To: Design team
Subject: Kick-off, light-following vibration bug kit

School workshops and hobby shops want a soldering kit that does something once it is built. We will offer a small robot bug that shakes itself across a desk toward a torch. Builders are 14 or older and mostly soldering for the first time. Plan for 50,000 kits a year.

What it must do:
- Follow a phone torch held close, turning to the side the light comes from, at 10 mm/s or more on a smooth desk. In ordinary room light it waits.
- While waiting, show a tail light that swells and fades, at a rate the builder sets with a screwdriver.
- Stand without rocking, even when a beginner has built it.
- Run at 3 V from batteries that any supermarket sells, changed without tools. It needs a real off switch that takes a 3 N finger push.

Limits:
- Built size at most 65 x 60 x 55 mm (length, width, height), at any setting the builder can give it.
- At most 20 g, ready to run.
- All pieces must lie in a 100 x 80 mm flat bag.
- A beginner with a plain iron finishes it in two 45-minute lessons, with no measuring and no jigs.
- Use is indoors, on dry desks.

We make printed circuit boards and pack kits. We have no plastics moulding, and our packers do no assembly, so every piece leaves loose. Tooling for the pieces we have made specially may cost 1,000 euros in all. Materials, bought parts and packing should stay under 2.50 euros a kit.

Please come back with a layout, the few pieces that need making, and an open list of what still has to be tested.

---

**What 20 g and 3 V leave us**

The bug moves only if its shaking can overcome its weight. At an estimated 16.5 g, it weighs 0.0165 x 9.81 = 0.16 N. Two AAA cells weigh about 11 g each and break the 20 g limit alone. One CR2032 gives 3 V for 3 g, so I take that. Its price is an internal resistance of about 10 ohm, which governs the drive.

**Two motors, each on its own leg**

One motor could shake the bug along but not steer it. Two can, one on each side. A motor with an open eccentric weight needs a clip, and its weight can catch the wires. I use closed coin motors, 10 x 3 mm, rated 3 V, 75 mA and 11,000 rpm, each held by a 9 mm adhesive disc.

At 11,000 rpm the rotating force is 0.55 N. A fresh cell (3.2 V) with one motor drawing 60 mA leaves 3.2 - 0.6 - 0.15 (transistor) = 2.45 V, about 9,000 rpm. The force is then 0.55 x (9/11)² = 0.37 N. With both running, each gets about 2 V and 7,400 rpm, so 0.25 N. The rotor turns in the plane of a leg sloping at 64°, so 0.9 of that acts vertically: 0.33 N, or 0.22 N each. Both exceed the bug's weight, so the foot under a running motor should unload at every turn, and the sloping legs should slip more one way than the other.

Starting must lift the eccentric weight. Its unbalance is 0.55 / 1,152² = 4.1e-7 kg m, which takes 0.004 mN m to lift. The motor gives 0.07 mN m at 3 V, and an estimated 0.03 when both start together on a fresh cell. Brush friction comes on top of the 0.004. The rotors turn opposite ways, so that their pulls to the side do not add up.

**Three legs from one flat sheet**

A moulded body would need a mould costing several times the tooling budget. Legs cut from the board's own FR4 would not fold. The body is therefore one blank of clear 1 mm PVC from a steel-rule die. It measures about 73 x 67 mm flat and fits the bag. The builder folds each leg once by hand; for built samples we fold them warm over a form. At a 1 mm inside radius the outer skin stretches 0.5 / 1.5 = 33%, so the fold stays. Repeated folding would break it.

Beginners will fold anywhere from 55° to 70°. That puts the body 19.5 to 22.6 mm above the desk, so a fourth leg could hang in the air. Three always touch.

The rear legs swell to 11.3 mm at the motor's centre, leaving 0.6 mm beside the can, and narrow to a round toe. The lever from foot to fold is longest, 14.2 mm, at a 55° fold. If one foot then takes the whole weight plus 0.55 N, the 7.4 x 1 mm fold sees 0.71 x 14.2 / 1.23 = 8.2 MPa. Rigid PVC yields near 50 MPa. Fatigue, at up to 183 turns a second, isn't shown: folded legs must be run before release, and widened at the root if they crack.

**A stack with no screws**

Board, body and cell holder are joined by two foam pads, sticky on both faces. Spacers and screws would add mass and take room on a full board. Both pads are 20 mm discs, so one cutter makes both.

The upper pad is 2.5 mm thick. The switch pins reach 2.3 mm below the board and clear the PVC by 0.2 mm, uncropped; the 1.3 mm cell wires also pass through this gap. The lower pad is 1 mm thick, which keeps the holder's bent pins about 0.5 mm off the PVC.

The clear body replaces measuring. Two 3 mm holes, 20.4 mm apart, mark where the pads and the holder's pins go. The body's lobes show where the board's lobes belong.

**Eyes that the builder can aim**

A light sensor flat on the board would see the whole room. Each MG5516 photoresistor stands on its own long leads. A shrunk sleeve would need hot air, so a soft black silicone tube, bought cut to 7 mm, is pushed over the head cold. Its 4 mm bore stretches by a quarter round the 5.1 x 4.3 mm head. It reaches 2.5 mm past the face, so the eye's centre sees a cone of about 39° either side. Below the tube the leads stay bare, 2.1 mm apart, and must not touch. The eyes stand 24.6 mm apart at the root, splay 9° outward, and bend by hand from 25° to 60° off upright.

Each eye pulls down the base of an S8550 transistor against 430 ohm. It opens when the eye falls to about (3 - 0.65) / (0.65 / 430) = 1.55 kilohm, which a close torch brings about. At a classroom's 500 lux a bare MG5516 falls to about 0.7 to 1.4 kilohm, so a bright room may do so too. I expect a motor to push the bug ahead and toward the other side, so the left eye runs the right motor and the right eye the left.

**A tail light without code**

A microcontroller would have to be programmed before packing, which is work our packers do not do. A dual op-amp LM358 with a 100 uF capacitor makes a slow ramp for the blue LED, and a 10k trimmer sets the rate. The chip sits in a socket, so a beginner's iron never touches it.

**The board as the bug's back**

Every part has leads through holes, which suits a plain iron. There are 53 joints on the board and two on the holder. At a minute each that is 55 of the 90 minutes. The board is 1.6 mm FR4, 40 mm across without its tab stubs, with a ground pour on top and most tracks underneath. The switch settles the diameter: its far corner lies 19.3 mm from the centre. We etch, drill and rout it in panels, and three perforated tab stubs remain, 0.3 mm proud.

**Bought parts and wires**

Everything but the board, body and two pads is a catalogue part. That includes the cell holder, which saves a mould. The slide switch lies in the cell's plus lead and stops everything.

The cell's red and black wires run round the tail under the board's rim. Each motor's two 0.6 mm leads loop under the board and come up into its holes.

**Building it and changing the cell**

1. Solder the low parts first, then the tall ones. Plug in the chip. Hold each eye by its leads and push a tube over it until the bulge of the head sits in the tube's middle.
2. Fold the three legs, then stick the lower pad to the body. Solder the wires to the holder's pins before it comes near the PVC, then stick it on.
3. Stick on the motors, each disc's edge at the end of the fold, then the upper pad.
4. Stand the board upright on its tail, solder the six wires with both faces free, and lay it down on the pad.
5. Slide the cell under the holder's two lips at a tilt and press it past the sprung prongs. A fingernail on the prongs frees it.

**Check against the brief**

- Size: met, within 65 x 60 x 55 mm. About 54 x 48 x 47 mm as set, over the motor leads' loops; at the extremes of leg and antenna, about 59 x 52 x 48 mm.
- Mass: met by estimate, 16.5 of 20 g.
- Flat bag: met, 73 x 67 mm for the largest piece in 100 x 80 mm.
- No rocking: met, three feet.
- 3 V, common battery, no tools, real off switch: met.
- 3 N push: to be tested with the chosen tape. The push twists the upper pad with 3 x 16 = 48 N mm, or 0.03 MPa of shear at its edge. At the knob's tip it also tips the board with 3 x 11.7 = 35 N mm, which pulls at the pad's edge with 0.04 MPa.
- 10 mm/s, and turning toward the light: to be tested. Both depend on the floor and on how the legs are folded.
- Torch against room light: to be tested. A bright room may wake it. The 430 ohm must come down until 500 lux does not.
- Tail light: to be tested. At one stop of the trimmer it only glows steadily, and it goes out while a motor pulls the cell down. The LM358 is specified from 3 V, which a used cell won't hold, so a 2 V op-amp and a red LED must come in, and a fixed resistor to end the steady stop.
- Plain iron only: met. The tubes over the eyes go on cold. Their grip on a shaking eye has to be tested.
- Two lessons, no jigs: to be tested. Pads, motors and tubes are placed by eye.
- Moulding and packing limits: met. No piece needs a mould from us, and all leave loose.
- Indoors, dry desks: met. Nothing here needs sealing.
- 2.50 euros and 1,000 euros: not costed. Flat die-cut pieces, one cutter for both pads and a catalogue holder serve them. Both need quotes at 50,000 kits a year.

Weak spots that stay open:
- The cell is soon spent at these currents. What running time the buyer needs has to be asked.
- When both motors start together they get an estimated 1.4 to 1.7 V, and one alone about 2.2 V, under the 2.3 V at which such motors are guaranteed to start, so a tired cell may start only one, or none. Motors guaranteed from 1.4 V must replace them.
- Cell kept from small children: missed. The holder has no cover. A hard fall can throw the cell out, so the kit must stay away from small children: a swallowed cell can burn a child's gullet within two hours. Before release, every kit needs a holder with a captive cover that stays shut in a fall and opens only by two separate hand movements at once; whether a catalogue has one that keeps us within 20 g and 2.50 euros has to be found out.
- There is no fuse; the cell itself limits a short to about 0.3 A. How hot it then gets must be worked out.
- The MG5516's cadmium sulphide breaks the EU's RoHS limit; a cadmium-free sensor must replace it.

The model still has the open holder.

design.py (build123d, millimetres) builds the pieces and their assembly, and ends with product, the parts list, where each made piece names the folder of its shop programs. Its other words: bodies: what moves as one, the first standing still; joins: how the copies of a body hold; joints: a tree, each at 0 in the pose drawn; holds_by: the pair that keeps a setting, or hand, or load; stops: copies that meet at the end of a range; cables: drawn only; order: each copy with the way it comes from, and how far; show: about six seconds of the product at work; flexes: a piece that bends as the hinge; limbs: a latch, tab or flap that bends as part of its piece; yearly: how many are made in a year; spec: the ratings, loads, sizes and flows of such a product; turn: leaves its place by turning; drives: what moves each axis. Part 1 of 2:

FILE: design.py
"""Light-following vibration bug: a round board on a clear three-legged body, shaken along by two coin motors.

x points to the head, y to the bug's left, z up.
"""
from math import copysign, cos, degrees, radians, sin, tan

from build123d import *


UP = (Align.CENTER, Align.CENTER, Align.MIN)
SIDES = (1, -1)  # left, right

# Body with legs
SHEET = 1
BODY_X, BODY_R = 1.3, 18  # stuck on with its lobes under the board's
BODY_EYE, BODY_EYE_R = (12.6, 11.6), 4
BODY_HEAD_X, BODY_HEAD_W = 12.5, 16
FOLD_AT, FOLD_R, FOLD_ANGLE, FOLD_RANGE = 18.2, 1, 64, (55, 70)
LEG_LENGTH, LEG_ROOT = 23.3, 7.4
REAR_LEG_AT = 131  # degrees round from the head
THIGH_AT, THIGH_W, THIGH_R, TOE_W, TOE_R = 3, 12, 6, 4.8, 2.6
SHIN_W, FOOT_W, FOOT_L, FOOT_R = 6.2, 10.6, 4.8, 0.6
BODY_HOLE = 3

# Foam pads
PAD_D, BOARD_PAD_T = 20, 2.5
HOLDER_PAD_T = 1

# Board
BOARD_R, BOARD_L, BOARD_T = 20, 43.2, 1.6
SHOULDER_X, NECK_Y, NOTCH_R = 8.8, 15.1, 0.55
EYE, EYE_R, HEAD_R = (14, 11.7), 4.6, 6
HEAD_X = BOARD_L - BOARD_R - HEAD_R
TABS = (180, 90, -90)  # what is left of the panel's break-off tabs, degrees round from the head
TAB_BITES, TAB_PITCH, TAB_PROUD, BITE_D = 7, 1.7, 0.3, 1
TOOL_HOLE_AT, TOOL_HOLE = (-7, -10.5), 2
PITCH = 2.54
LEAD_D, LEAD_HOLE, WIDE_HOLE, CROP = 0.5, 0.8, 1, 0.7
LEAD_END = -BOARD_T - CROP

# Where the parts stand on the board: x, y, turn
RESISTORS = {"R2": (-4.8, -7.5, 0), "R3": (4.8, -12, 0), "R5": (4.8, -9.3, 0), "R6": (9, -4.7, 0),
             "R7": (-1, 16.9, 0), "R9": (8, 9, 0), "R10": (-1, 14.2, 0), "R11": (-4, 11.4, 0)}
TRANSISTORS = {"Q1": (-14.7, -6.6, 0), "Q2": (-14.7, 6.6, 0), "Q3": (-7, -1.4, 0)}
CHIP_AT, CAP_AT, LED_AT = (2.2, 2.4, 0), (10.8, 1.8, -90), (-16.2, 0, 90)
TRIMMER_AT, SWITCH_AT = (-7, 5.3, 0), (3.1, -16, 0)
EYE_SPLAY = 9
EYES = {"R1": (14.4, 12.3, EYE_SPLAY), "R4": (14.4, -12.3, -EYE_SPLAY)}  # left, right
WIRE_PADS = {"J1": (-6.3, -15.2, -20), "J2": (-11.6, -12, -45), "J3": (-11.6, 12, 45)}  # cell, right motor, left motor

# Bought parts on the board
RES_L, RES_D, RES_CAP, RES_WAIST, RES_SPAN, RES_Z = 6.3, 2.3, 1.8, 2, 9, 1.4
TO92_D, TO92_FLAT, TO92_H, TO92_Z = 4.7, 1.3, 4.6, 3.4
LED_D, LED_H, LED_RIM = 5, 8.7, 5.8
CAP_D, CAP_H, CAP_Z, CAP_BEAD, CAP_TOP_D = 6.3, 7.7, 0.8, 1.5, 4
DIP_ROWS, SOCKET_L, SOCKET_W, SOCKET_H = 7.62, 10.16, 10, 4.9  # DIP-8
CHIP_L, CHIP_W, CHIP_H, CHIP_Z = 9.3, 6.35, 3.3, 5
SHOULDER_W, END_SHOULDER_W, LEG_W, LEG_T, LEG_IN = 1.5, 1, 0.5, 0.25, 3
WELL_L, WELL_W, WELL_DEPTH = 2, 1.6, 0.6  # round each of the socket's contacts
TRIM_W, TRIM_Z, TRIM_H, TRIM_SPAN, TRIM_RIM, TRIM_STEP = 6.6, 3.4, 3, 5, 1.2, 0.3
TRIM_TURN, TRIM_SET = 210, 105  # from a steady glow to the slowest and deepest pulse; set to mid travel
KNOB_D, KNOB_H, KNOB_STEM, KNOB_FLAT, KNOB_TURN = 6.2, 2, 2, 2.3, 60
CROSS_L, CROSS_W, CROSS_DEPTH, CROSS_FOOT = 4, 0.9, 1.5, 1.2
SWITCH_L, SWITCH_W, SWITCH_H, SWITCH_SKIN, SWITCH_BASE, SWITCH_SEAM = 8.5, 3.6, 3.7, 0.25, 0.8, 0.15
SLIDER_W, SLIDER_H, THROW, SWITCH_PIN, CLAW_W, CLAW_SPAN = 1.5, 3.9, 2, 2.3, 1.6, 5

# Antennae; sizes along the stalk count from its bend
STALK_BEND, STALK_LEAN, STALK_RANGE = 0.9, 29, (25, 60)
SENSOR_AT, SENSOR_D, SENSOR_FLATS, SENSOR_T = 16, 5.1, 4.3, 2
SENSOR_PITCH, PINCH_FROM, PINCH_TO = 3.4, 13.4, 15.2  # the leads are drawn together just under the head
SLEEVE_FROM, SLEEVE_TO, SLEEVE_BORE, SLEEVE_D = 13.5, 20.5, 4, 5  # the sensor sits in its middle
SLEEVE_THIN, EYE_LEAD_D = 0.4, 0.45  # the sleeve's wall where the sensor stretches it

# Cell and its bought holder; the holder's back is its z = 0
CELL_D, CELL_T, CELL_CAP_D, CELL_STEP, CELL_EDGE = 20, 3.2, 17.6, 0.3, 0.3  # IEC 60086 CR2032 at its largest; it may be 0.3 less each way
HOLDER_X, HOLDER_D, HOLDER_H, HOLDER_FLOOR, HOLDER_DRAFT = -3.5, 22.6, 5.5, 1.1, 1
SEAT_D, SEAT_Z, LEDGE_D = 20.1, 1.6, 18.8  # takes a CR2032; the smallest shifts 0.2 each way, and stays under lips and prongs
RIB_W, HOLDER_FILLET = 0.7, 0.3
LOW_WALL, BACK_WALL_X, RAMP_X = 3.3, -7, (7.5, 10.4)
LUG_X, LUG_W, LUG_H, LUG_BLEND, POCKET_X, POCKET_W = 14.8, 6.4, 6.5, 1, 13.7, 4.5
LUG_NOTCH_W, LUG_NOTCH_H, LUG_NOTCH_DEPTH = 1.4, 3.2, 0.6
LIP_TURNS, LIP_W, LIP_REACH, LIP_EDGE = (155, 205), 3, 1, 0.3
WINDOW_R, WINDOW_W, WINDOW_DEPTH = 10.3, 3.4, 1.5
PLUS_X, MINUS_X = 12.4, -8  # the pins
CELL_TOP = SEAT_Z + CELL_T
CELL_TILT, CELL_PIVOT = 18, (-7, 0, 4)  # as it is put in

# The holder's contacts: nickel-plated 301 strip, moulded into its floor, and drawn unloaded
STRIP, STRIP_R, STRIP_Z, STRIP_ROOM = 0.15, 0.3, HOLDER_FLOOR / 2, 0.5
PIN_W, TAIL_L, TAIL_DROP = 0.9, 4.5, 0.4
PLUS_W, PRONG_GAP, PRONG_X = 4.2, 1.2, 9.15  # the prongs end outside the minus cap, so that a reversed cell is not shorted
PLUS_ROOT, PLUS_ANCHOR, UPRIGHT_X, PRONG_LEAN = 6.5, 2, 10.6, 28  # 1.5 N and 900 MPa as the largest cell passes
LATCH_STOP_X = 12
MINUS_W, LEAF_FROM, LEAF_TO, LEAF_TIP = 4.5, -5, 2, 1.5
LEAF_PRELOAD, PRONG_PRELOAD = 0.7, 0.1  # the leaf presses the thickest cell with 1.4 N and the thinnest with 0.8 N

# Coin motor 1030; the face of the leg is its z = 0
MOTOR_D, MOTOR_H, CASE_WALL, CUSHION_D, CUSHION_T = 10, 3, 0.25, 9.2, 0.35
TAPE_D, TAPE_T = 9, 0.1
MOTOR_AT = TAPE_D / 2  # down the leg: the tape lies wholly on the flat, its edge at the end of the fold
TAB_W, TAB_OUT, TAB_LEADS, BEAD_H, BEAD_R, EAR_W = 2.6, 7, 1.1, 1, 0.5, 1.6
BRACKET_T, FLEX_T, SHAFT_D, COLLAR_H = 0.3, 0.08, 0.8, 0.4
MAGNET_D, MAGNET_BORE, MAGNET_T = 8.6, 4.2, 0.65
ROTOR_D, ROTOR_Z, ROTOR_T, COMMUTATOR_D, COMMUTATOR_T = 8.8, 1.4, 0.2, 3.4, 0.06
COIL_AT, COIL_OFFSET, COIL_L, COIL_W, COIL_BUILD, COIL_H = 80, 2.7, 3.8, 2.8, 1, 1
BRUSH_W, BRUSH_T, BRUSH_Y, BRUSH_TURN, BRUSH_PRELOAD = 0.4, 0.04, 1.15, 8, 0.2
BRUSH_FOOT, BRUSH_ROOT, BRUSH_KNEE, BRUSH_TIP = 1.5, 1.2, -0.75, -1.1  # along the leaf
WEIGHT_FROM, WEIGHT_CHORD, WEIGHT_H, BUSH_D, BUSH_PLAY, WASHER_T = 1.2, 3, 1.3, 1.6, 0.04, 0.1
END_PLAY = 0.04  # of the rotor, between washer and case
BRACKET_TOP = TAPE_T + BRACKET_T
MOTOR_TOP = TAPE_T + MOTOR_H

# Wires
CELL_WIRE, MOTOR_WIRE = 1.3, 0.6
# The way of each wire, red first: radius, degrees round from the head, height over the top of the body
WIRE_WAYS = {
    "cell": [[(15.6, 33, -2), (19.6, 58, -1.9), (21, 82, -0.2), (19.9, 108, 1.4), (19.2, 134, 1.6),
              (19.7, 160, 1.3), (19.7, 185, 1.2),
              (19.9, 205, 0.8), (20.1, 228, 1.3), (19.8, 242, 1), (21.8, 252, 1.2), (22.7, 255, 4), (19.6, 253, 6.3)],
             [(15.6, 158, -2), (14.6, 132, -2),
              (12.9, 108, -2), (13.6, 83, -2), (16.4, 80, -2), (19, 85, -1.9), (19.9, 94, -1.3), (18.8, 110, 0.2), (17.8, 125, 0.8), (17.7, 140, 0.8),
              (18.7, 157, 0.2), (20, 170, -0.4), (19.5, 200, -0.5), (18.7, 215, 0.2),
              (18.4, 228, 1), (19.9, 240, -0.3), (22.9, 248, 0.5), (22.7, 250, 3.6), (19.4, 249, 5.3)]],
    # The motors' leads sink to the body under the board, and so rise into their holes in bends of three diameters
    "left": [[(22.3, 159, -3.2), (21.3, 171, -2.1), (18.8, 180, -1.4), (16, 180, 0.8), (14.3, 166, 1), (14.5, 152, 0.4), (16.1, 142, 0.7)],
             [(22.2, 161, -4), (21, 177, -2.1), (19, 190, -1.4), (16, 192, 0.8), (13, 179, 1.5), (12.8, 152, 0.7), (15.6, 134, 0.5)]],
    "right": [[(23.3, 206, -5.3), (23.8, 199, -3.7), (21.4, 196, -2.6), (19.5, 203, -2.8), (20.9, 214, -2.3), (22.2, 220, -0.3),
               (21.1, 223, 2), (17.8, 225, 1.9), (14.1, 227, 1.9), (11.4, 219, 1.7), (13.1, 209, 0.8), (16, 216, 0.5)],
              [(22.8, 206, -4.4), (23, 195, -3.8), (20.6, 191, -3.5), (18.1, 199, -3.4), (17.8, 206, -2.3), (17.6, 212, -0.4), (17.2, 217, 0.2), (16.8, 227, 0.8)]],
}

SHIVER, BEATS, BEAT_S, BEAT_TURN = 2, 10, 0.14, 300

# The stack, from the feet up
BODY_Z = FOLD_R * (1 - cos(radians(FOLD_ANGLE))) + LEG_LENGTH * sin(radians(FOLD_ANGLE))
BODY_TOP = BODY_Z + SHEET
BOARD_Z = BODY_TOP + BOARD_PAD_T
BOARD_TOP = BOARD_Z + BOARD_T
HOLDER_Z = BODY_Z - HOLDER_PAD_T
PAD_X = HOLDER_X + (PLUS_X + MINUS_X) / 2  # between the holder's pins
BODY_HOLES_X = [HOLDER_X + x - BODY_X for x in (PLUS_X, MINUS_X)]
LEGS = {"front leg": 0, "left leg": REAR_LEG_AT, "right leg": -REAR_LEG_AT}


def polar(r, angle):
    return r * cos(radians(angle)), r * sin(radians(angle))


def row(count, pitch=PITCH):
    """Places along x, about the middle."""
    return [((k - (count - 1) / 2) * pitch, 0) for k in range(count)]


DIP_PINS = [(-x, DIP_ROWS / 2) for x, _ in row(4)] + [(x, -DIP_ROWS / 2) for x, _ in row(4)]
DIP_ENDS = [pin for pin in DIP_PINS if abs(pin[0]) > PITCH]
DIP_MIDDLES = [pin for pin in DIP_PINS if pin not in DIP_ENDS]
TRIM_PINS = [(-TRIM_SPAN / 2, TRIM_SPAN / 2), (0, -TRIM_SPAN / 2), (TRIM_SPAN / 2, TRIM_SPAN / 2)]
EYE_PINS = [(0, -PITCH / 2), (0, PITCH / 2)]
# Each part's place, its holes about that place (pin 1 first), and their size
HOLES = {**{ref: (at, row(2, RES_SPAN), LEAD_HOLE) for ref, at in RESISTORS.items()},
         **{ref: (at, row(3)[::-1], LEAD_HOLE) for ref, at in TRANSISTORS.items()},
         **{ref: (at, EYE_PINS, LEAD_HOLE) for ref, at in EYES.items()},
         **{ref: (at, row(2), WIDE_HOLE) for ref, at in WIRE_PADS.items()},
         "U1": (CHIP_AT, DIP_PINS, LEAD_HOLE), "C1": (CAP_AT, row(2), LEAD_HOLE), "D1": (LED_AT, row(2), LEAD_HOLE),
         "RV8": (TRIMMER_AT, TRIM_PINS, WIDE_HOLE), "SW1": (SWITCH_AT, row(3), LEAD_HOLE)}


def hole_places(ref):
    (x, y, turn), pins, _ = HOLES[ref]
    return [Vector(x, y) + Vector(pin).rotate(Axis.Z, turn) for pin in pins]


def round_wire(corners, d=LEAD_D, r=0.6):
    """A lead, bent through its corners."""
    with BuildPart() as wire:
        with BuildLine() as path:
            FilletPolyline(*corners, radius=r) if len(corners) > 2 else Line(*corners)
        with BuildSketch(Plane(corners[0], z_dir=Vector(corners[1]) - Vector(corners[0]))):
            Circle(d / 2)
        sweep(path=path.wire())
    return wire.part


def bent_strip(corners, width, t=STRIP, r=STRIP_R):
    """Strip along a centre line of (x, z) corners, as wide to both sides of y = 0."""
    with BuildPart() as strip:
        with BuildLine(Plane.XZ) as path:
            FilletPolyline(*corners, radius=r + t / 2)
        start, then = (Vector(x, 0, z) for x, z in corners[:2])
        with BuildSketch(Plane(start, x_dir=(0, 1, 0), z_dir=then - start)):
            Rectangle(width, t)
        sweep(path=path.wire())
    return strip.part


# ---------------------------------------------------------------- body, pads, board

def disc_outline():
    """The flat middle of the body, with a stub up to each fold."""
    with BuildSketch() as disc:
        Circle(BODY_R)
        with Locations((BODY_EYE[0], 0)):
            Rectangle(BODY_R, 2 * BODY_R, align=(Align.MIN, Align.CENTER), mode=Mode.SUBTRACT)
        with Locations(*[(BODY_EYE[0], side * BODY_EYE[1]) for side in SIDES]):
            Circle(BODY_EYE_R)
        with Locations((BODY_HEAD_X, 0)):
            Ellipse(FOLD_AT - BODY_HEAD_X - SHEET / 2, BODY_HEAD_W / 2)
        for turn in LEGS.values():
            Rectangle(FOLD_AT, LEG_ROOT, rotation=turn, align=(Align.MIN, Align.CENTER))
        with Locations(*[(x, 0) for x in BODY_HOLES_X]):
            Circle(BODY_HOLE / 2, mode=Mode.SUBTRACT)
    return disc.sketch


def leg_outline(name):
    """A leg from the end of its fold (x = 0) to its foot."""
    with BuildSketch() as leg:
        if name == "front leg":
            ankle = LEG_LENGTH - FOOT_L
            with BuildLine():
                Polyline((ankle, FOOT_W / 2), (ankle, SHIN_W / 2), (0, LEG_ROOT / 2), (0, -LEG_ROOT / 2), (ankle, -SHIN_W / 2), (ankle, -FOOT_W / 2))
                ThreePointArc((ankle, -FOOT_W / 2), (LEG_LENGTH, 0), (ankle, FOOT_W / 2))
            make_face()
            fillet(leg.vertices().group_by(Axis.X)[1], FOOT_R)
        else:
            half = [(0, LEG_ROOT / 2), (THIGH_AT, THIGH_W / 2), (LEG_LENGTH, TOE_W / 2)]
            Polygon(*[(x, -y) for x, y in half], *half[::-1], align=None)
            fillet(leg.vertices().group_by(Axis.X)[1], THIGH_R)
            fillet(leg.vertices().group_by(Axis.X)[-1], TOE_R)
    return leg.sketch


def leg_frame(turn):
    """On the leg's inner face at the end of its fold: x down the leg, z out through it."""
    return Rot(0, 0, turn) * Pos(FOLD_AT, 0, -FOLD_R) * Rot(0, FOLD_ANGLE, 0) * Pos(0, 0, FOLD_R)


def make_body():
    disc, legs = disc_outline(), {name: leg_outline(name) for name in LEGS}
    with BuildPart() as body:
        extrude(disc, SHEET, dir=(0, 0, 1))
        for name, turn in LEGS.items():
            across = (*polar(1, turn + 90), 0)
            with BuildSketch(Plane((*polar(FOLD_AT, turn), SHEET / 2), x_dir=across, z_dir=(*polar(1, turn), 0))):
                Rectangle(LEG_ROOT, SHEET)
            revolve(axis=Axis((*polar(FOLD_AT, turn), -FOLD_R), across), revolution_arc=FOLD_ANGLE)
            with BuildSketch(Plane(leg_frame(turn))):
                add(legs[name])
            extrude(amount=SHEET)
    return body.part


def make_board_pad():
    with BuildPart() as pad:
        Cylinder(PAD_D / 2, BOARD_PAD_T, align=UP)
    return pad.part


def make_holder_pad():
    with BuildPart() as pad:
        Cylinder(PAD_D / 2, HOLDER_PAD_T, align=UP)
    return pad.part


def board_outline():
    step = degrees(TAB_PITCH / BOARD_R)
    with BuildSketch() as outline:
        Circle(BOARD_R)
        with Locations((SHOULDER_X, 0)):
            Rectangle(BOARD_R, 2 * BOARD_R, align=(Align.MIN, Align.CENTER), mode=Mode.SUBTRACT)
            Rectangle(HEAD_X - SHOULDER_X, 2 * EYE[1], align=(Align.MIN, Align.CENTER))
            Rectangle(EYE[0] - SHOULDER_X, 2 * NECK_Y, align=(Align.MIN, Align.CENTER))
        with Locations(*[(EYE[0], side * EYE[1]) for side in SIDES]):
            Circle(EYE_R)
        with Locations((HEAD_X, 0)):
            Circle(HEAD_R)
        fillet(outline.vertices().filter_by(lambda v: SHOULDER_X - 0.01 < v.X < HEAD_X + 0.01), NOTCH_R)
        for middle in TABS:
            first, last = (middle + way * step * (TAB_BITES - 1) / 2 for way in (-1, 1))
            with BuildLine():
                rim = CenterArc((0, 0), BOARD_R + TAB_PROUD, first, last - first)
                Polyline(rim @ 1, (0, 0), rim @ 0)
            make_face()
            with PolarLocations(BOARD_R + TAB_PROUD, TAB_BITES, first, last - first, endpoint=True):
                Circle(BITE_D / 2, mode=Mode.SUBTRACT)
    return outline.sketch


def make_board():
    outline = board_outline()
    with BuildPart() as board:
        extrude(outline, BOARD_T, dir=(0, 0, 1))
        with BuildSketch():
            for ref, (_, _, d) in HOLES.items():
                with Locations(*hole_places(ref)):
                    Circle(d / 2)
            with Locations(TOOL_HOLE_AT):
                Circle(TOOL_HOLE / 2)
        extrude(amount=BOARD_T, mode=Mode.SUBTRACT)
    return board.part


# ---------------------------------------------------------------- cell holder

def make_holder_shell():
    """A cup with a high back wall and two rigid lips, low flanks to grip the cell by, and a lug for the plus contact."""
    lip_r, root_r = SEAT_D / 2 - LIP_REACH, (SEAT_D + HOLDER_D) / 4
    contacts = [make_plus_contact(), make_minus_contact()]
    with BuildPart() as seat:
        with BuildSketch(Plane.XY.offset(HOLDER_FLOOR)):
            Circle(SEAT_D / 2)
        extrude(amount=LUG_H, taper=-HOLDER_DRAFT)
        fillet(seat.edges().group_by(Axis.Z)[0], HOLDER_FILLET)
    with BuildPart() as pocket:
        with BuildSketch(Plane.XY.offset(HOLDER_FLOOR)):
            with Locations((POCKET_X / 2, 0)):
                RectangleRounded(POCKET_X, POCKET_W, 2 * HOLDER_FILLET)
        extrude(amount=LUG_H, taper=-HOLDER_DRAFT)
        fillet(pocket.edges().group_by(Axis.Z)[0], HOLDER_FILLET)
    with BuildPart() as shell:
        with BuildSketch() as outline:
            Circle(HOLDER_D / 2)
            Rectangle(LUG_X, LUG_W, align=(Align.MIN, Align.CENTER))
            fillet(outline.vertices().group_by(Axis.X)[-2], LUG_BLEND)
        extrude(amount=LUG_H, taper=HOLDER_DRAFT)
        with BuildSketch(Plane.XZ):
            Polygon((-HOLDER_D, LUG_H), (-HOLDER_D, HOLDER_H), (BACK_WALL_X, HOLDER_H), (BACK_WALL_X + 1, LOW_WALL), (RAMP_X[0], LOW_WALL),
                    (RAMP_X[1], LUG_H), align=None)
        extrude(amount=HOLDER_D, both=True, mode=Mode.SUBTRACT)
        add([seat.part, pocket.part], mode=Mode.SUBTRACT)
        with Locations((LUG_X, 0)):
            Box(2 * LUG_NOTCH_DEPTH, LUG_NOTCH_W, LUG_NOTCH_H, align=UP, mode=Mode.SUBTRACT)
        # Four ribs bear the cell's rim when it is pressed in
        with BuildSketch(Plane.XY.offset(HOLDER_FLOOR)):
            with PolarLocations(SEAT_D / 2, 4, 45):
                Rectangle(SEAT_D - LEDGE_D, RIB_W)
        extrude(amount=SEAT_Z - HOLDER_FLOOR)
        # Two ribs stop the prongs before a fingernail can overbend them
        with BuildSketch(Plane.XY.offset(HOLDER_FLOOR)):
            with Locations(*[(LATCH_STOP_X, side * (PLUS_W + PRONG_GAP) / 4) for side in SIDES]):
                Rectangle((LUG_X + POCKET_X) / 2 - LATCH_STOP_X, RIB_W, align=(Align.MIN, Align.CENTER))
        extrude(amount=LUG_H - HOLDER_FLOOR)
        # Each lip has a window in the floor, through which the mould forms its underside
        for turn in LIP_TURNS:
            with BuildSketch(Plane(origin=(0, 0, 0), x_dir=(*polar(1, turn), 0), z_dir=(*polar(1, turn - 90), 0))):
                Polygon((lip_r, CELL_TOP), (root_r, CELL_TOP), (root_r, HOLDER_H), (lip_r + LIP_EDGE, HOLDER_H),
                        (lip_r, HOLDER_H - LIP_EDGE), align=None)
            extrude(amount=LIP_W / 2, both=True)
            add(lip_window(turn), mode=Mode.SUBTRACT)
        # Each contact springs in a window of the floor, and its root lies in solid plastic
        with BuildSketch():
            for start, end, width in ((LEAF_FROM, LEAF_TO + LEAF_TIP, MINUS_W), (PLUS_ROOT, UPRIGHT_X, PLUS_W)):
                with Locations((start, 0)):
                    Rectangle(end + STRIP_ROOM - start, width + STRIP_ROOM, align=(Align.MIN, Align.CENTER))
        extrude(amount=SEAT_Z, mode=Mode.SUBTRACT)
        add(contacts, mode=Mode.SUBTRACT)
    return shell.part


def lip_window(turn):
    with BuildPart() as window:
        with BuildSketch(Plane.XY.offset(CELL_TOP).rotated((0, 0, turn))):
            with Locations((WINDOW_R, 0)):
                Rectangle(WINDOW_DEPTH, WINDOW_W, align=(Align.MAX, Align.CENTER))
        extrude(amount=-CELL_TOP, taper=-HOLDER_DRAFT)
    return window.part


def solder_pin(root_x, x):
    """From a contact's root along the floor to x, and out through the holder's back, where the builder has bent it outward."""
    return bent_strip([(root_x, STRIP_Z), (x, STRIP_Z), (x, -TAIL_DROP), (x + copysign(TAIL_L, x), -TAIL_DROP)], PIN_W)


def make_plus_contact():
    """The latch: two prongs run out from under the cell, rise beside it and fold back as a lead-in; their ends lie on its plus face."""
    tip = CELL_TOP - PRONG_PRELOAD
    fold = tip + (UPRIGHT_X - PRONG_X) / tan(radians(PRONG_LEAN))
    blade = bent_strip([(PLUS_ROOT - PLUS_ANCHOR, STRIP_Z), (UPRIGHT_X, STRIP_Z), (UPRIGHT_X, fold), (PRONG_X, tip)], PLUS_W)
    pin = solder_pin(PLUS_ROOT, PLUS_X)
    with BuildPart() as contact:
        add(blade)
        with Locations((PLUS_ROOT, 0)):
            Box(LUG_X, PRONG_GAP, fold, align=(Align.MIN, Align.CENTER, Align.MIN), mode=Mode.SUBTRACT)
        add(pin)
    return contact.part


def make_minus_contact():
    """A leaf that presses the cell against lips and prongs, and lifts it when the prongs are pushed back."""
    crown = SEAT_Z + LEAF_PRELOAD - STRIP / 2
    root = MINUS_X + 2 * STRIP_R
    leaf = bent_strip([(root, STRIP_Z), (LEAF_FROM, STRIP_Z), (LEAF_TO, crown), (LEAF_TO + LEAF_TIP, crown - STRIP_R)], MINUS_W)
    pin = solder_pin(root, MINUS_X)
    with BuildPart() as contact:
        add([leaf, pin])
    return contact.part


def make_cell():
    """Minus cap down."""
    with BuildPart() as cell:
        with Locations((0, 0, CELL_STEP)):
            Cylinder(CELL_D / 2, CELL_T - CELL_STEP, align=UP)
        fillet(cell.edges().filter_by(GeomType.CIRCLE), CELL_EDGE)
        Cylinder(CELL_CAP_D / 2, CELL_STEP, align=UP)
    return cell.part


# ---------------------------------------------------------------- antennae; z = 0 at the bend of the leads

def make_sleeve():
    """Soft tube as pushed on: stretched round the sensor, and back to its own size at both ends."""
    grip, face = SENSOR_D / 2 - 0.02, SENSOR_AT + SENSOR_T  # it pinches the sensor
    with BuildPart() as sleeve:
        with BuildSketch(Plane.XZ):
            with BuildLine():
                for end, head in ((SLEEVE_BORE / 2, grip), (SLEEVE_D / 2, grip + SLEEVE_THIN)):
                    Spline((end, SLEEVE_FROM), (head, SENSOR_AT), tangents=((0, 1), (0, 1)))
                    Line((head, SENSOR_AT), (head, face))
                    Spline((head, face), (end, SLEEVE_TO), tangents=((0, 1), (0, 1)))
                for up in (SLEEVE_FROM, SLEEVE_TO):
                    Line((SLEEVE_BORE / 2, up), (SLEEVE_D / 2, up))
            make_face()
        revolve(axis=Axis.Z)
    return sleeve.part


def make_photoresistor():
    with BuildPart() as sensor:
        with BuildSketch(Plane.XY.offset(SENSOR_AT)):
            Circle(SENSOR_D / 2)
            Rectangle(SENSOR_FLATS, SENSOR_D, mode=Mode.INTERSECT)
        extrude(amount=SENSOR_T)
    return sensor.part


def make_photoresistor_leads():
    """The two long leads, bent forward just over the board."""
    stalk = [Vector(0, apart / 2, up).rotate(Axis.Y, STALK_LEAN) for apart, up in ((PITCH, 0), (PITCH, PINCH_FROM), (SENSOR_PITCH, PINCH_TO), (SENSOR_PITCH, SENSOR_AT))]
    lead = round_wire([Vector(0, PITCH / 2, LEAD_END - STALK_BEND), *stalk], EYE_LEAD_D, 2)
    with BuildPart() as pair:
        add(lead)
        mirror(about=Plane.XZ)
    return pair.part


# ---------------------------------------------------------------- bought parts on the board; z = 0 on its top

def make_resistor():
    with BuildPart() as resistor:
        with BuildSketch(Plane.XY.offset(RES_Z)):
            with Locations(*row(2, RES_L - RES_CAP)):
                RectangleRounded(RES_CAP, RES_D, 0.7)
            Rectangle(RES_L - RES_CAP, RES_WAIST)
            Rectangle(RES_L, RES_D, align=(Align.CENTER, Align.MIN), mode=Mode.INTERSECT)
        revolve(axis=Axis((0, 0, RES_Z), (1, 0, 0)))
    return resistor.part


def make_resistor_lead():
    return round_wire([(RES_SPAN / 2, 0, LEAD_END), (RES_SPAN / 2, 0, RES_Z), (RES_L / 2, 0, RES_Z)], r=1)


def make_transistor():
    """TO-92, flat to the left."""
    with BuildPart() as transistor:
        with BuildSketch(Plane.XY.offset(TO92_Z)):
            Circle(TO92_D / 2)
            with Locations((0, TO92_FLAT)):
                Rectangle(TO92_D, TO92_D, align=(Align.CENTER, Align.MIN), mode=Mode.SUBTRACT)
        extrude(amount=TO92_H)
        chamfer(transistor.edges().group_by(Axis.Z)[-1], 0.15)
    return transistor.part


def make_transistor_outer_lead():
    return round_wire([(PITCH, 0, LEAD_END), (PITCH, 0, 0.5), (PITCH / 2, 0, TO92_Z - 0.7), (PITCH / 2, 0, TO92_Z)])


def make_transistor_base_lead():
    return round_wire([(0, 0, LEAD_END), (0, 0, TO92_Z)])


def make_led():
    with BuildPart() as led:
        Cylinder(LED_D / 2, LED_H, align=UP)
        fillet(led.edges().sort_by(Axis.Z)[-1], LED_D / 2 - 0.05)
        with BuildSketch():
            Circle(LED_RIM / 2)
            with Locations((-LED_D / 2 - 0.05, 0)):  # the flat marks the cathode
                Rectangle(LED_RIM, LED_RIM, align=(Align.MAX, Align.CENTER), mode=Mode.SUBTRACT)
        extrude(amount=1)
        with BuildSketch():
            with Locations(*row(2)):
                Circle(LEAD_D / 2)
        extrude(amount=LEAD_END)
    return led.part


def make_capacitor():
    """The sleeve round the can, drawn into the can's bead."""
    with BuildPart() as capacitor:
        with Locations((0, 0, CAP_Z)):
            Cylinder(CAP_D / 2, CAP_H, align=UP)
        fillet(capacitor.edges().filter_by(GeomType.CIRCLE), 0.5)
        with Locations((0, 0, CAP_Z + CAP_BEAD)):
            Torus(CAP_D / 2 + 0.3, 0.6, mode=Mode.SUBTRACT)
        with Locations((0, 0, CAP_Z + CAP_H)):
            Hole(CAP_TOP_D / 2, 0.5)
    return capacitor.part


def make_capacitor_can():
    """The bare top of the can."""
    with BuildPart() as can:
        with Locations((0, 0, CAP_Z + CAP_H - 0.5)):
            Cylinder(CAP_TOP_D / 2, 0.4, align=UP)
    return can.part


def make_capacitor_lead():
    return round_wire([(0, 0, LEAD_END), (0, 0, CAP_Z)])


def make_chip_socket():
    with BuildPart() as socket:
        Box(SOCKET_L, SOCKET_W, SOCKET_H, align=UP)
        with Locations((0, 0, SOCKET_H)):
            Box(SOCKET_L, DIP_ROWS / 2 + 1, 2, mode=Mode.SUBTRACT)
        with Locations((SOCKET_L / 2, 0)):
            Cylinder(1, SOCKET_H, align=UP, mode=Mode.SUBTRACT)
        with BuildSketch(Plane.XY.offset(SOCKET_H)):
            with Locations(*DIP_PINS):
                Rectangle(WELL_L, WELL_W)
        extrude(amount=-WELL_DEPTH, mode=Mode.SUBTRACT)
        with BuildSketch(Plane.XY.offset(SOCKET_H)):
            with Locations(*DIP_PINS):
                Rectangle(LEG_W + 0.1, LEG_T - 0.04)  # the contacts pinch the legs
        extrude(amount=-LEG_IN, mode=Mode.SUBTRACT)
        with Locations(*DIP_PINS):
            Cylinder(LEAD_D / 2, SOCKET_H - LEG_IN, align=UP, mode=Mode.SUBTRACT)
    return socket.part


def make_socket_pin():
    """Its upper part is the contact that the chip's leg meets."""
    return round_wire([(0, 0, LEAD_END), (0, 0, SOCKET_H - LEG_IN)])


def make_chip():
    with BuildPart() as chip:
        with BuildSketch(Plane.XY.offset(CHIP_Z + CHIP_H / 2)):
            Rectangle(CHIP_L, CHIP_W)
        extrude(amount=CHIP_H / 2, both=True, taper=8)
        with Locations((CHIP_L / 2, 0, CHIP_Z + CHIP_H)):
            Cylinder(0.8, 1.2, mode=Mode.SUBTRACT)
        with Locations((CHIP_L / 2 - 1.4, CHIP_W / 2 - 1.3, CHIP_Z + CHIP_H)):  # pin 1
            Cylinder(0.5, 0.3, mode=Mode.SUBTRACT)
    return chip.part


def chip_leg(width):
    """At its hole, with the chip toward -x."""
    middle = CHIP_Z + CHIP_H / 2
    shoulder = bent_strip([((CHIP_W - DIP_ROWS) / 2, middle), (0, middle), (0, SOCKET_H)], width, LEG_T, 0.2)
    with BuildPart() as leg:
        add(shoulder)
        with Locations((0, 0, SOCKET_H - LEG_IN)):
            Box(LEG_T, LEG_W, LEG_IN, align=UP)
    return leg.part


def make_chip_leg():
    return chip_leg(SHOULDER_W)


def make_chip_end_leg():
    return chip_leg(END_SHOULDER_W)


def make_trimmer_base():
    with BuildPart() as base:
        with Locations((0, 0, TRIM_Z + TRIM_H - TRIM_RIM)):
            Cylinder(TRIM_W / 2, TRIM_RIM, align=UP)
        with BuildSketch(Plane.XY.offset(TRIM_Z)):
            Circle(TRIM_W / 2 - TRIM_STEP)
            Rectangle(TRIM_W, TRIM_W / 2 + 0.5, align=(Align.CENTER, Align.MIN))
            Rectangle(TRIM_W / 2, TRIM_W / 2 + 0.1, align=(Align.CENTER, Align.MAX))
        extrude(amount=TRIM_H)
        with Locations((0, 0, TRIM_Z + TRIM_H)):
            Hole(KNOB_STEM / 2 + 0.05)
    return base.part


def make_trimmer_leg():
    with BuildPart() as leg:
        Box(1.6, 0.3, TRIM_Z, align=UP)
        Box(0.8, 0.3, -LEAD_END, align=(Align.CENTER, Align.CENTER, Align.MAX))
    return leg.part


def make_trimmer_rotor():
    """A flat shows the setting; the cross recess tapers like its screwdriver."""
    top = TRIM_Z + TRIM_H + KNOB_H
    with BuildPart() as rotor:
        with BuildSketch(Plane.XY.offset(TRIM_Z + TRIM_H).rotated((0, 0, KNOB_TURN))):
            Circle(KNOB_D / 2)
            with Locations((KNOB_FLAT, 0)):
                Rectangle(KNOB_D, KNOB_D, align=(Align.MIN, Align.CENTER), mode=Mode.SUBTRACT)
        extrude(amount=KNOB_H)
        fillet(rotor.edges().group_by(Axis.Z)[-1], 0.3)
        for turn in (KNOB_TURN, KNOB_TURN + 90):
            with BuildSketch(Plane((0, 0, top), x_dir=(*polar(1, turn), 0), z_dir=(*polar(1, turn - 90), 0))):
                Polygon((-CROSS_L / 2, 0), (-CROSS_FOOT / 2, -CROSS_DEPTH), (CROSS_FOOT / 2, -CROSS_DEPTH), (CROSS_L / 2, 0), align=None)
            extrude(amount=CROSS_W / 2, both=True, mode=Mode.SUBTRACT)
        with Locations((0, 0, TRIM_Z)):
            Cylinder(KNOB_STEM / 2, TRIM_H, align=UP)
            Cylinder(KNOB_STEM / 2 + 0.4, 0.4, align=(Align.CENTER, Align.CENTER, Align.MAX))
    return rotor.part


def make_switch_shell():
    """SS12D00: a folded steel hood, open at its corners, whose four claws grip the base."""
    with BuildPart() as shell:
        with Locations((0, 0, SWITCH_BASE)):
            Box(SWITCH_L, SWITCH_W, SWITCH_H - SWITCH_BASE, align=UP)
        fillet(shell.edges().group_by(Axis.Z)[-1], SWITCH_SKIN)
        with GridLocations(CLAW_SPAN, 0, 2, 1):
            Box(CLAW_W, SWITCH_W, SWITCH_BASE, align=UP)
        Box(SWITCH_L - 2 * SWITCH_SKIN, SWITCH_W - 2 * SWITCH_SKIN, SWITCH_H - SWITCH_SKIN, align=UP, mode=Mode.SUBTRACT)
        Box(SLIDER_W + THROW, SLIDER_W + 0.1, SWITCH_H, align=UP, mode=Mode.SUBTRACT)
        with GridLocations(SWITCH_L - SWITCH_SKIN, SWITCH_W - 2 * SWITCH_SKIN - SWITCH_SEAM, 2, 2):
            Box(SWITCH_SKIN, SWITCH_SEAM, SWITCH_H - SWITCH_SKIN, align=UP, mode=Mode.SUBTRACT)
    return shell.part


def make_switch_base():
    with BuildPart() as base:
        Box(SWITCH_L, SWITCH_W, SWITCH_BASE, align=UP)
        with GridLocations(CLAW_SPAN, SWITCH_W - SWITCH_SKIN, 2, 2):
            Box(CLAW_W, SWITCH_SKIN, SWITCH_BASE, align=UP, mode=Mode.SUBTRACT)
    return base.part


def make_switch_pin():
    return round_wire([(0, 0, -BOARD_T - SWITCH_PIN), (0, 0, 0)])


def make_switch_slider():
    with BuildPart() as slider:
        with Locations((0, 0, SWITCH_BASE)):
            Box(SLIDER_W, SLIDER_W, SWITCH_H - SWITCH_BASE + SLIDER_H, align=UP)
        chamfer(slider.edges().group_by(Axis.Z)[-1], 0.2)
        with Locations((0, 0, SWITCH_BASE)):
            Box(2 * PITCH, SWITCH_W - 2 * SWITCH_SKIN - 0.1, SWITCH_H - SWITCH_BASE - SWITCH_SKIN - 0.05, align=UP)
    return slider.part


# ---------------------------------------------------------------- coin motor; the tab and the weight point along +x

def ring(outer, bore, z, height):
    with BuildPart() as part:
        with BuildSketch(Plane.XY.offset(z)):
            Circle(outer / 2)
            if bore:
                Circle(bore / 2, mode=Mode.SUBTRACT)
        extrude(amount=height)
    return part.part


def make_motor_tape():
    return ring(TAPE_D, 0, 0, TAPE_T)


def make_motor_cushion():
    return ring(CUSHION_D, 0, MOTOR_TOP, CUSHION_T)


def make_motor_bracket():
    with BuildPart() as bracket:
        with BuildSketch(Plane.XY.offset(TAPE_T)):
            Circle(MOTOR_D / 2 - CASE_WALL)
            Rectangle(TAB_OUT, TAB_W, align=(Align.MIN, Align.CENTER))
            with PolarLocations(MOTOR_D / 2 - CASE_WALL, 3, 90, 270):
                Rectangle(2 * CASE_WALL - 0.1, EAR_W)
        extrude(amount=BRACKET_T)
        with Locations((0, 0, BRACKET_TOP)):
            Cylinder(BUSH_D / 2, COLLAR_H, align=UP)
        Hole(SHAFT_D / 2)
    return bracket.part


def make_motor_case():
    with BuildPart() as case:
        with Locations((0, 0, TAPE_T)):
            Cylinder(MOTOR_D / 2, MOTOR_H, align=UP)
        fillet(case.edges().sort_by(Axis.Z)[-1], 0.35)
        Cylinder(MOTOR_D / 2 - CASE_WALL, MOTOR_TOP - CASE_WALL, align=UP, mode=Mode.SUBTRACT)
        Box(MOTOR_D, TAB_W, BRACKET_TOP + FLEX_T, align=(Align.MIN, Align.CENTER, Align.MIN), mode=Mode.SUBTRACT)
        with PolarLocations(MOTOR_D / 2, 3, 90, 270):
            Box(1, EAR_W, BRACKET_TOP, align=UP, mode=Mode.SUBTRACT)
        Cylinder(SHAFT_D / 2, MOTOR_TOP, align=UP, mode=Mode.SUBTRACT)
    return case.part


def make_motor_shaft():
    return ring(SHAFT_D, 0, TAPE_T, MOTOR_H)


def make_motor_flex():
    """The flexible circuit from the tab's two pads to the brushes."""
    with BuildPart() as flex:
        with BuildSketch(Plane.XY.offset(BRACKET_TOP)):
            Circle(MAGNET_BORE / 2 + 0.5)
            Rectangle(TAB_OUT, TAB_W, align=(Align.MIN, Align.CENTER))
            Circle(BUSH_D / 2 + 0.1, mode=Mode.SUBTRACT)
        extrude(amount=FLEX_T)
    return flex.part


def make_motor_tab_seal():
    """The resin over the two solder joints, a bead on each."""
    length, along = TAB_OUT - MOTOR_D / 2, (Align.MIN, Align.CENTER, Align.MIN)
    with BuildPart() as joint:
        Box(length, TAB_LEADS, BEAD_H, align=along)
        fillet(joint.edges().group_by(Axis.Z)[-1], BEAD_R)
    with BuildPart() as bead:
        with Locations((MOTOR_D / 2, 0, BRACKET_TOP + FLEX_T)):
            Box(length, TAB_W, BEAD_H / 3, align=along)
        with Locations(*[(MOTOR_D / 2, side * TAB_LEADS / 2, BRACKET_TOP + FLEX_T) for side in SIDES]):
            add(joint.part)
    return bead.part


def make_motor_magnet():
    return ring(MAGNET_D, MAGNET_BORE, BRACKET_TOP + FLEX_T, MAGNET_T)


def make_motor_brushes():
    """Two spring leaves, drawn unloaded, that press on the commutator a quarter turn apart."""
    low, high = BRACKET_TOP + FLEX_T + BRUSH_T / 2, ROTOR_Z - COMMUTATOR_T + BRUSH_PRELOAD - BRUSH_T / 2
    leaf = bent_strip([(BRUSH_FOOT, low), (BRUSH_ROOT, low), (BRUSH_KNEE, high), (BRUSH_TIP, high)], BRUSH_W, BRUSH_T, 0.2)
    with BuildPart() as brushes:
        with Locations(*[Rot(0, 0, side * BRUSH_TURN) * Pos(0, side * BRUSH_Y, 0) for side in SIDES]):
            add(leaf)
    return brushes.part


def make_motor_washer():
    return ring(BUSH_D, SHAFT_D, BRACKET_TOP + COLLAR_H, WASHER_T)


def make_rotor_bush():
    z = BRACKET_TOP + COLLAR_H + WASHER_T
    return ring(BUSH_D, SHAFT_D + BUSH_PLAY, z, MOTOR_TOP - CASE_WALL - END_PLAY - z)


def rotor_outline():
    with BuildSketch() as outline:
        Circle(ROTOR_D / 2)
        Rectangle(2 * WEIGHT_CHORD, ROTOR_D, mode=Mode.INTERSECT)
        Circle(BUSH_D / 2, mode=Mode.SUBTRACT)
    return outline.sketch


def coil_outline(bore=True):
    with BuildSketch() as coils:
        with Locations(*[Rot(0, 0, side * COIL_AT) * Pos(COIL_OFFSET, 0) for side in SIDES]):
            SlotOverall(COIL_L, COIL_W, rotation=90)
            if bore:
                SlotOverall(COIL_L - 2 * COIL_BUILD, COIL_W - 2 * COIL_BUILD, rotation=90, mode=Mode.SUBTRACT)
    return coils.sketch


def weight_outline():
    coils = coil_outline(bore=False)
    with BuildSketch() as weight:
        Circle(ROTOR_D / 2)
        Polygon((WEIGHT_FROM, -0.5), (ROTOR_D / 2, -ROTOR_D / 2), (ROTOR_D / 2, ROTOR_D / 2), (WEIGHT_FROM, 0.5), align=None, mode=Mode.INTERSECT)
        add(coils, mode=Mode.SUBTRACT)
    return weight.sketch


def make_rotor_board():
    outline = rotor_outline()
    with BuildPart() as board:
        with BuildSketch(Plane.XY.offset(ROTOR_Z)):
            add(outline)
        extrude(amount=ROTOR_T)
    return board.part


def make_rotor_commutator():
    with BuildPart() as commutator:
        with BuildSketch(Plane.XY.offset(ROTOR_Z)):
            Circle(COMMUTATOR_D / 2)
            Circle(BUSH_D / 2 + 0.2, mode=Mode.SUBTRACT)
            with PolarLocations(COMMUTATOR_D / 2, 6):
                Rectangle(COMMUTATOR_D / 2, 0.1, mode=Mode.SUBTRACT)
        extrude(amount=-COMMUTATOR_T)
    return commutator.part


def make_rotor_coils():
    outline = coil_outline()
    with BuildPart() as coils:
        with BuildSketch(Plane.XY.offset(ROTOR_Z + ROTOR_T)):
            add(outline)
        extrude(amount=COIL_H)
    return coils.part


def make_rotor_weight():
    """Tungsten; its outer part hangs down past the edge of the rotor's board."""
    outline = weight_outline()
    with BuildPart() as weight:
        with BuildSketch(Plane.XY.offset(ROTOR_Z)):
            add(outline)
        extrude(amount=WEIGHT_H)
        Box(2 * WEIGHT_CHORD, ROTOR_D, ROTOR_Z + ROTOR_T, align=UP, mode=Mode.SUBTRACT)
    return weight.part


def make_rotor_resin():
    outline, coils, weight = rotor_outline(), coil_outline(bore=False), weight_outline()
    with BuildPart() as resin:
        with BuildSketch(Plane.XY.offset(ROTOR_Z + ROTOR_T)):
            add(outline)
            Circle(COIL_OFFSET + 0.3, mode=Mode.INTERSECT)
            add([coils, weight], mode=Mode.SUBTRACT)
        extrude(amount=COIL_H - 0.2)
    return resin.part


# ---------------------------------------------------------------- places

def on_board(at):
    return Pos(at[0], at[1], BOARD_TOP) * Rot(0, 0, at[2])

BOTH_ENDS = [Rot(0, 0, 0), Rot(0, 0, 180)]
BODY = Pos(BODY_X, 0, BODY_Z)
HOLDER = Pos(HOLDER_X, 0, HOLDER_Z) * Rot(180, 0, 0)
# Left first; both tabs point toward the tail
MOTORS = [BODY * leg_frame(side * REAR_LEG_AT) * Pos(MOTOR_AT, 0, SHEET) * Rot(0, 0, side * 90) for side in SIDES]
ROOTS = [on_board(at) * Pos(0, 0, STALK_BEND) for at in EYES.values()]
STALKS = [root * Rot(0, STALK_LEAN, 0) for root in ROOTS]

if __name__ == "__main__":
    assembly = Compound(children=[
        BODY * make_body(),  # Body-1
        Pos(PAD_X, 0, BODY_TOP) * make_board_pad(),  # Board pad-1
        Pos(PAD_X, 0, HOLDER_Z) * make_holder_pad(),  # Holder pad-1
        Pos(0, 0, BOARD_Z) * make_board(),  # Board-1
        HOLDER * make_holder_shell(),  # Holder shell-1
        HOLDER * make_plus_contact(),  # Plus contact-1
        HOLDER * make_minus_contact(),  # Minus contact-1
        HOLDER * Pos(0, 0, SEAT_Z) * make_cell(),  # Cell-1
        *[stalk * make_sleeve() for stalk in STALKS],  # Sleeve
        *[stalk * make_photoresistor() for stalk in STALKS],  # Photoresistor
        *[root * make_photoresistor_leads() for root in ROOTS],  # Photoresistor leads
        *[on_board(at) * make_resistor() for at in RESISTORS.values()],  # Resistor
        *[on_board(at) * end * make_resistor_lead() for at in RESISTORS.values() for end in BOTH_ENDS],  # Resistor lead
        *[on_board(at) * make_transistor() for at in TRANSISTORS.values()],  # Transistor
        *[on_board(at) * end * make_transistor_outer_lead() for at in TRANSISTORS.values() for end in BOTH_ENDS],  # Transistor outer lead
        *[on_board(at) * make_transistor_base_lead() for at in TRANSISTORS.values()],  # Transistor base lead
        on_board(LED_AT) * make_led(),  # LED-1
        on_board(CAP_AT) * make_capacitor(),  # Capacitor-1
        on_board(CAP_AT) * make_capacitor_can(),  # Capacitor can-1
        *[on_board(CAP_AT) * Pos(pin) * make_capacitor_lead() for pin in row(2)],  # Capacitor lead
        on_board(CHIP_AT) * make_chip_socket(),  # Chip socket-1
        *[on_board(CHIP_AT) * Pos(pin) * make_socket_pin() for pin in DIP_PINS],  # Socket pin
        on_board(CHIP_AT) * make_chip(),  # Chip-1
        *[on_board(CHIP_AT) * Pos(x, y) * Rot(0, 0, copysign(90, y)) * make_chip_leg() for x, y in DIP_MIDDLES],  # Chip leg
        *[on_board(CHIP_AT) * Pos(x, y) * Rot(0, 0, copysign(90, y)) * make_chip_end_leg() for x, y in DIP_ENDS],  # Chip end leg
        on_board(TRIMMER_AT) * make_trimmer_base(),  # Trimmer base-1
        *[on_board(TRIMMER_AT) * Pos(pin) * make_trimmer_leg() for pin in TRIM_PINS],  # Trimmer leg
        on_board(TRIMMER_AT) * make_trimmer_rotor(),  # Trimmer rotor-1
        on_board(SWITCH_AT) * make_switch_shell(),  # Switch shell-1
        on_board(SWITCH_AT) * make_switch_base(),  # Switch base-1
        *[on_board(SWITCH_AT) * Pos(pin) * make_switch_pin() for pin in row(3)],  # Switch pin
        on_board(SWITCH_AT) * Pos(-THROW / 2, 0) * make_switch_slider(),  # Switch slider-1
        *[motor * make_motor_tape() for motor in MOTORS],  # Motor tape
        *[motor * make_motor_bracket() for motor in MOTORS],  # Motor bracket
        *[motor * make_motor_case() for motor in MOTORS],  # Motor case
        *[motor * make_motor_cushion() for motor in MOTORS],  # Motor cushion
        *[motor * make_motor_shaft() for motor in MOTORS],  # Motor shaft
        *[motor * make_motor_flex() for motor in MOTORS],  # Motor flex
        *[motor * make_motor_tab_seal() for motor in MOTORS],  # Motor tab seal
        *[motor * make_motor_magnet() for motor in MOTORS],  # Motor magnet
        *[motor * make_motor_brushes() for motor in MOTORS],  # Motor brushes
        *[motor * make_motor_washer() for motor in MOTORS],  # Motor washer
        *[motor * make_rotor_bush() for motor in MOTORS],  # Rotor bush
        *[motor * make_rotor_board() for motor in MOTORS],  # Rotor board
        *[motor * make_rotor_commutator() for motor in MOTORS],  # Rotor commutator
        *[motor * make_rotor_coils() for motor in MOTORS],  # Rotor coils
        *[motor * make_rotor_weight() for motor in MOTORS],  # Rotor weight
        *[motor * make_rotor_resin() for motor in MOTORS],  # Rotor resin
    ])

MOTOR = "coin vibration motor 1030, 3 V 75 mA, 11000 rpm"
STATOR = {"Motor tape": ("white foam", 0.01), "Motor bracket": ("nickel", 0.18), "Motor case": ("nickel", 0.26), "Motor cushion": ("black foam", 0.01),
          "Motor shaft": ("stainless steel", 0.01), "Motor flex": ("#c8861e plastic", 0.005), "Motor tab seal": ("#b99a78 plastic", 0.005),
          "Motor magnet": ("nickel", 0.2), "Motor brushes": ("silver", 0.001), "Motor washer": ("white plastic", 0.001)}
ROTOR = {"Rotor bush": ("bronze", 0.02), "Rotor board": ("#1f6b45 plastic", 0.02), "Rotor commutator": ("gold", 0.003),
         "Rotor coils": ("copper", 0.09), "Rotor weight": ("steel", 0.16), "Rotor resin": ("black plastic", 0.015)}
CONTACTS = {"Plus contact": ("nickel", 0.06), "Minus contact": ("nickel", 0.07)}
CELL_HOLDER = {"Holder shell": ("black plastic", 0.8), **CONTACTS}
UNITS = {
    MOTOR: {**STATOR, **ROTOR},
    "coin cell holder for CR2032, two pins, BS-2 type": CELL_HOLDER,
    "lithium coin cell CR2032, 3 V": {"Cell": ("stainless steel", 3)},
    "silicone tube 4 x 5 mm, soft, black, cut to 7 mm": {"Sleeve": ("black rubber", 0.06)},
    "photoresistor MG5516": {"Photoresistor": ("#e3c2b0 plastic", 0.15), "Photoresistor leads": ("tin", 0.05)},
    "metal film resistor 0207, 0.25 W": {"Resistor": ("#2f8fd0 plastic", 0.09), "Resistor lead": ("tin", 0.008)},
    "transistor TO-92, S8550 (Q1, Q2) or S9014 (Q3)": {"Transistor": ("black plastic", 0.15), "Transistor outer lead": ("tin", 0.01), "Transistor base lead": ("tin", 0.009)},
    "LED 5 mm blue, 3 V 20 mA": {"LED": ("#0a62d0 led", 0.21)},
    "electrolytic capacitor 100 uF 16 V": {"Capacitor": ("black plastic", 0.35), "Capacitor can": ("aluminium", 0.02), "Capacitor lead": ("tin", 0.005)},
    "IC socket DIP-8": {"Chip socket": ("black plastic", 0.4), "Socket pin": ("tin", 0.007)},
    "dual op-amp LM358P": {"Chip": ("#26262c plastic", 0.4), "Chip leg": ("tin", 0.01), "Chip end leg": ("tin", 0.01)},
    "trimmer RM065, 10k": {"Trimmer base": ("#1560c8 plastic", 0.2), "Trimmer leg": ("tin", 0.017), "Trimmer rotor": ("white plastic", 0.08)},
    "slide switch SS12D00, 50 V 0.5 A": {"Switch shell": ("nickel", 0.18), "Switch base": ("#8a5a36 plastic", 0.04), "Switch pin": ("tin", 0.006), "Switch slider": ("black plastic", 0.06)},
}

MADE = {
    "Body": {"folder": "body", "material": "PVC", "finish": "clear"},
    "Board pad": {"folder": "board_pad", "material": "foam", "finish": "light grey foam"},
    "Holder pad": {"folder": "holder_pad", "material": "foam", "finish": "light grey foam"},
    "Board": {"folder": "board", "material": "FR4", "finish": "green"},
}
BOUGHT = {name: {"bought": unit, "finish": finish, "grams": grams, **({"flexible": True} if name in (*CONTACTS, "Motor brushes", "Sleeve") else {})}
          for unit, parts in UNITS.items() for name, (finish, grams) in parts.items()}
HANDS = {"left": 1, "right": 2}  # copy numbers
SPIN = {"left": 1, "right": -1}  # seen from outside, left anticlockwise and right clockwise: turning alike, they would make the bug veer
ABOVE, BELOW = [0, 0, 1], [0, 0, -1]


def point(place, *local):
    return list((place * Pos(*local)).position)


def way(place, *local):
    return list((place * Pos(*local)).position - place.position)


def copies(names, number=1):
    return [f"{name}-{number}" for name in names]


def leads(name, count, number=1):
    """The leads of one part, where each part has count of them."""
    return [f"{name}-{(number - 1) * count + k + 1}" for k in range(count)]


def wire(d, colour, points, start, end):
    """A wire that runs smoothly through its points."""
    ways = [start, *[list((Vector(b) - Vector(a)).normalized()) for a, b in zip(points, points[2:])], end]
    return {"d": d, "finish": f"{colour} plastic", "through": [["frame", list(at), list(along)] for at, along in zip(points, ways)]}


def round_body(*stations):
    """Points from (radius, degrees round from the head, height over the body's top)."""
    return [(*polar(r, angle), BODY_TOP + up) for r, angle, up in stations]


def on_pad(ref, pin, z):
    hole = hole_places(ref)[pin - 1]
    return hole.X, hole.Y, z


def cell_wires():
    """From the holder's tails under the body, up round its left flank, round the tail and over the rim into the board."""
    reach, on_tail = TAIL_L - CELL_WIRE / 3, (STRIP + CELL_WIRE) / 2 - TAIL_DROP
    plus, minus = point(HOLDER, PLUS_X + reach, 0, on_tail), point(HOLDER, MINUS_X - reach, 0, on_tail)
    red, black = (round_body(*stations) for stations in WIRE_WAYS["cell"])
    return [wire(CELL_WIRE, "red", [plus, *red, on_pad("J1", 2, BOARD_TOP + 0.3)], (0, 1, 0), (0, 0.7, -0.7)),
            wire(CELL_WIRE, "black", [minus, *black, on_pad("J1", 1, BOARD_TOP + 0.3)], (0, 1, 0), (0, 0.7, -0.7))]


def motor_wires(hand, ref):
    """Each pair loops from the tab toward the tail, and back up into the board from below."""
    motor = MOTORS[HANDS[hand] - 1]
    for pin, (colour, side, loop) in enumerate(zip(("red", "blue"), SIDES, WIRE_WAYS[hand]), 1):
        tab = point(motor, TAB_OUT, side * TAB_LEADS / 2, BRACKET_TOP + FLEX_T + MOTOR_WIRE / 2)
        yield wire(MOTOR_WIRE, colour, [tab, *round_body(*loop), on_pad(ref, pin, BOARD_Z)], way(motor, 1, 0, 0), ABOVE)


def leg_limb(name, turn):
    """A leg as the builder sets it, about its fold; a rear leg carries its motor."""
    corners = [point(leg_frame(turn), x, side * THIGH_W / 2, z) for x in (0, LEG_LENGTH) for side in SIDES for z in (0, SHEET)]
    box = [[pick(values) for values in zip(*corners)] for pick in (min, max)]
    n = HANDS.get(name.split()[0])
    return {"name": name, "of": "Body-1", "box": box, "at": point(BODY * leg_frame(turn), 0, 0, SHEET / 2), "axis": way(leg_frame(turn), 0, 1, 0),
            "range": [angle - FOLD_ANGLE for angle in FOLD_RANGE], "with": copies(STATOR, n) if n else [], "lifted": True}


def running(*phases):
    turned = dict.fromkeys(HANDS, 0)
    for motors in phases:
        for beat in range(BEATS):
            for hand in motors:
                turned[hand] += SPIN[hand] * BEAT_TURN
            legs = [*motors, "front"] if len(motors) > 1 else motors
            yield {"move": {**{f"{hand} motor": turned[hand] for hand in motors}, **{f"{leg} leg": 0 if beat % 2 else -SHIVER for leg in legs}},
                   "seconds": BEAT_S, "steady": True}


CHIP_LEGS = leads("Chip leg", len(DIP_MIDDLES)) + leads("Chip end leg", len(DIP_ENDS))
# Each soldered part and its leads, low parts first
SOLDERED = [*[([f"Resistor-{n + 1}"], leads("Resistor lead", 2, n + 1)) for n in range(len(RESISTORS))],
            (["Chip socket-1"], leads("Socket pin", len(DIP_PINS))),
            (copies(["Trimmer base", "Trimmer rotor"]), leads("Trimmer leg", 3)),
            (copies(["Switch shell", "Switch base", "Switch slider"]), leads("Switch pin", 3)),
            *[([f"Transistor-{n + 1}"], [f"Transistor base lead-{n + 1}", *leads("Transistor outer lead", 2, n + 1)]) for n in range(len(TRANSISTORS))],
            ([], ["LED-1"]),
            (copies(["Capacitor", "Capacitor can"]), leads("Capacitor lead", 2)),
            *[([f"Photoresistor-{n}"], [f"Photoresistor leads-{n}"]) for n in HANDS.values()]]

product = {
    "name": "Light-following vibration bug",
    "yearly": 50000,
    "pieces": {**MADE, **BOUGHT},
    "bodies": {
        "frame": ["Body-1"],
        **{f"{hand} rotor": copies(ROTOR, n) for hand, n in HANDS.items()},
        **{f"{hand} stalk": copies(["Photoresistor", "Photoresistor leads", "Sleeve"], n) for hand, n in HANDS.items()},
        "slider": ["Switch slider-1"],
        "trimmer rotor": ["Trimmer rotor-1"],
    },
    "joins": [
        # The pads and the motors' tapes are self-adhesive on both faces
        ["Board pad-1", "Body-1", "glue"], ["Board-1", "Board pad-1", "glue"],
        ["Holder pad-1", "Body-1", "glue"], ["Holder shell-1", "Holder pad-1", "glue"],
        # The cell's back lies under the rigid lips, and the prongs snap over its front
        ["Cell-1", "Plus contact-1", "snap"],
        # The chip is plugged into sprung contacts, and pulls out again
        *[[leg, "Chip socket-1", "press"] for leg in CHIP_LEGS],
        *[[lead, "Board-1", "solder"] for _, its_leads in SOLDERED for lead in its_leads],
        # The sleeves are pushed on cold, and grip by their stretch
        *[[f"Sleeve-{n}", f"Photoresistor-{n}", "press"] for n in HANDS.values()],
        *[[f"Motor tape-{n}", "Body-1", "glue"] for n in HANDS.values()],
    ],
    "joints": [
        *[{"name": f"{hand} motor", "type": "hinge", "on": f"{hand} leg", "moves": f"{hand} rotor", "at": point(motor, 0, 0, ROTOR_Z), "axis": way(motor, 0, 0, 1)}
          for hand, motor in zip(HANDS, MOTORS)],
        # An antenna has no hinge: its two leads are bent by hand, and stay as they are bent
        *[{"name": f"{hand} antenna", "type": "hinge", "on": "frame", "moves": f"{hand} stalk", "at": point(root, 0, 0, 0), "axis": way(root, 0, 1, 0),
           "range": [angle - STALK_LEAN for angle in STALK_RANGE], "flexes": f"Photoresistor leads-{n}"} for (hand, n), root in zip(HANDS.items(), ROOTS)],
        {"name": "switch", "type": "slide", "on": "frame", "moves": "slider", "at": point(on_board(SWITCH_AT), 0, 0, SWITCH_H), "axis": [1, 0, 0],
         "range": [0, THROW], "holds_by": ["Switch slider-1", "Switch shell-1"]},
        {"name": "trimmer", "type": "hinge", "on": "frame", "moves": "trimmer rotor", "at": point(on_board(TRIMMER_AT), 0, 0, TRIM_Z), "axis": ABOVE,
         "range": [-TRIM_SET, TRIM_TURN - TRIM_SET], "holds_by": ["Trimmer rotor-1", "Trimmer base-1"]},
    ],
    "limbs": [leg_limb(name, turn) for name, turn in LEGS.items()],
    "stops": [{"joint": "switch", "at": at, "between": ["Switch slider-1", "Switch shell-1"]} for at in (0, THROW)],
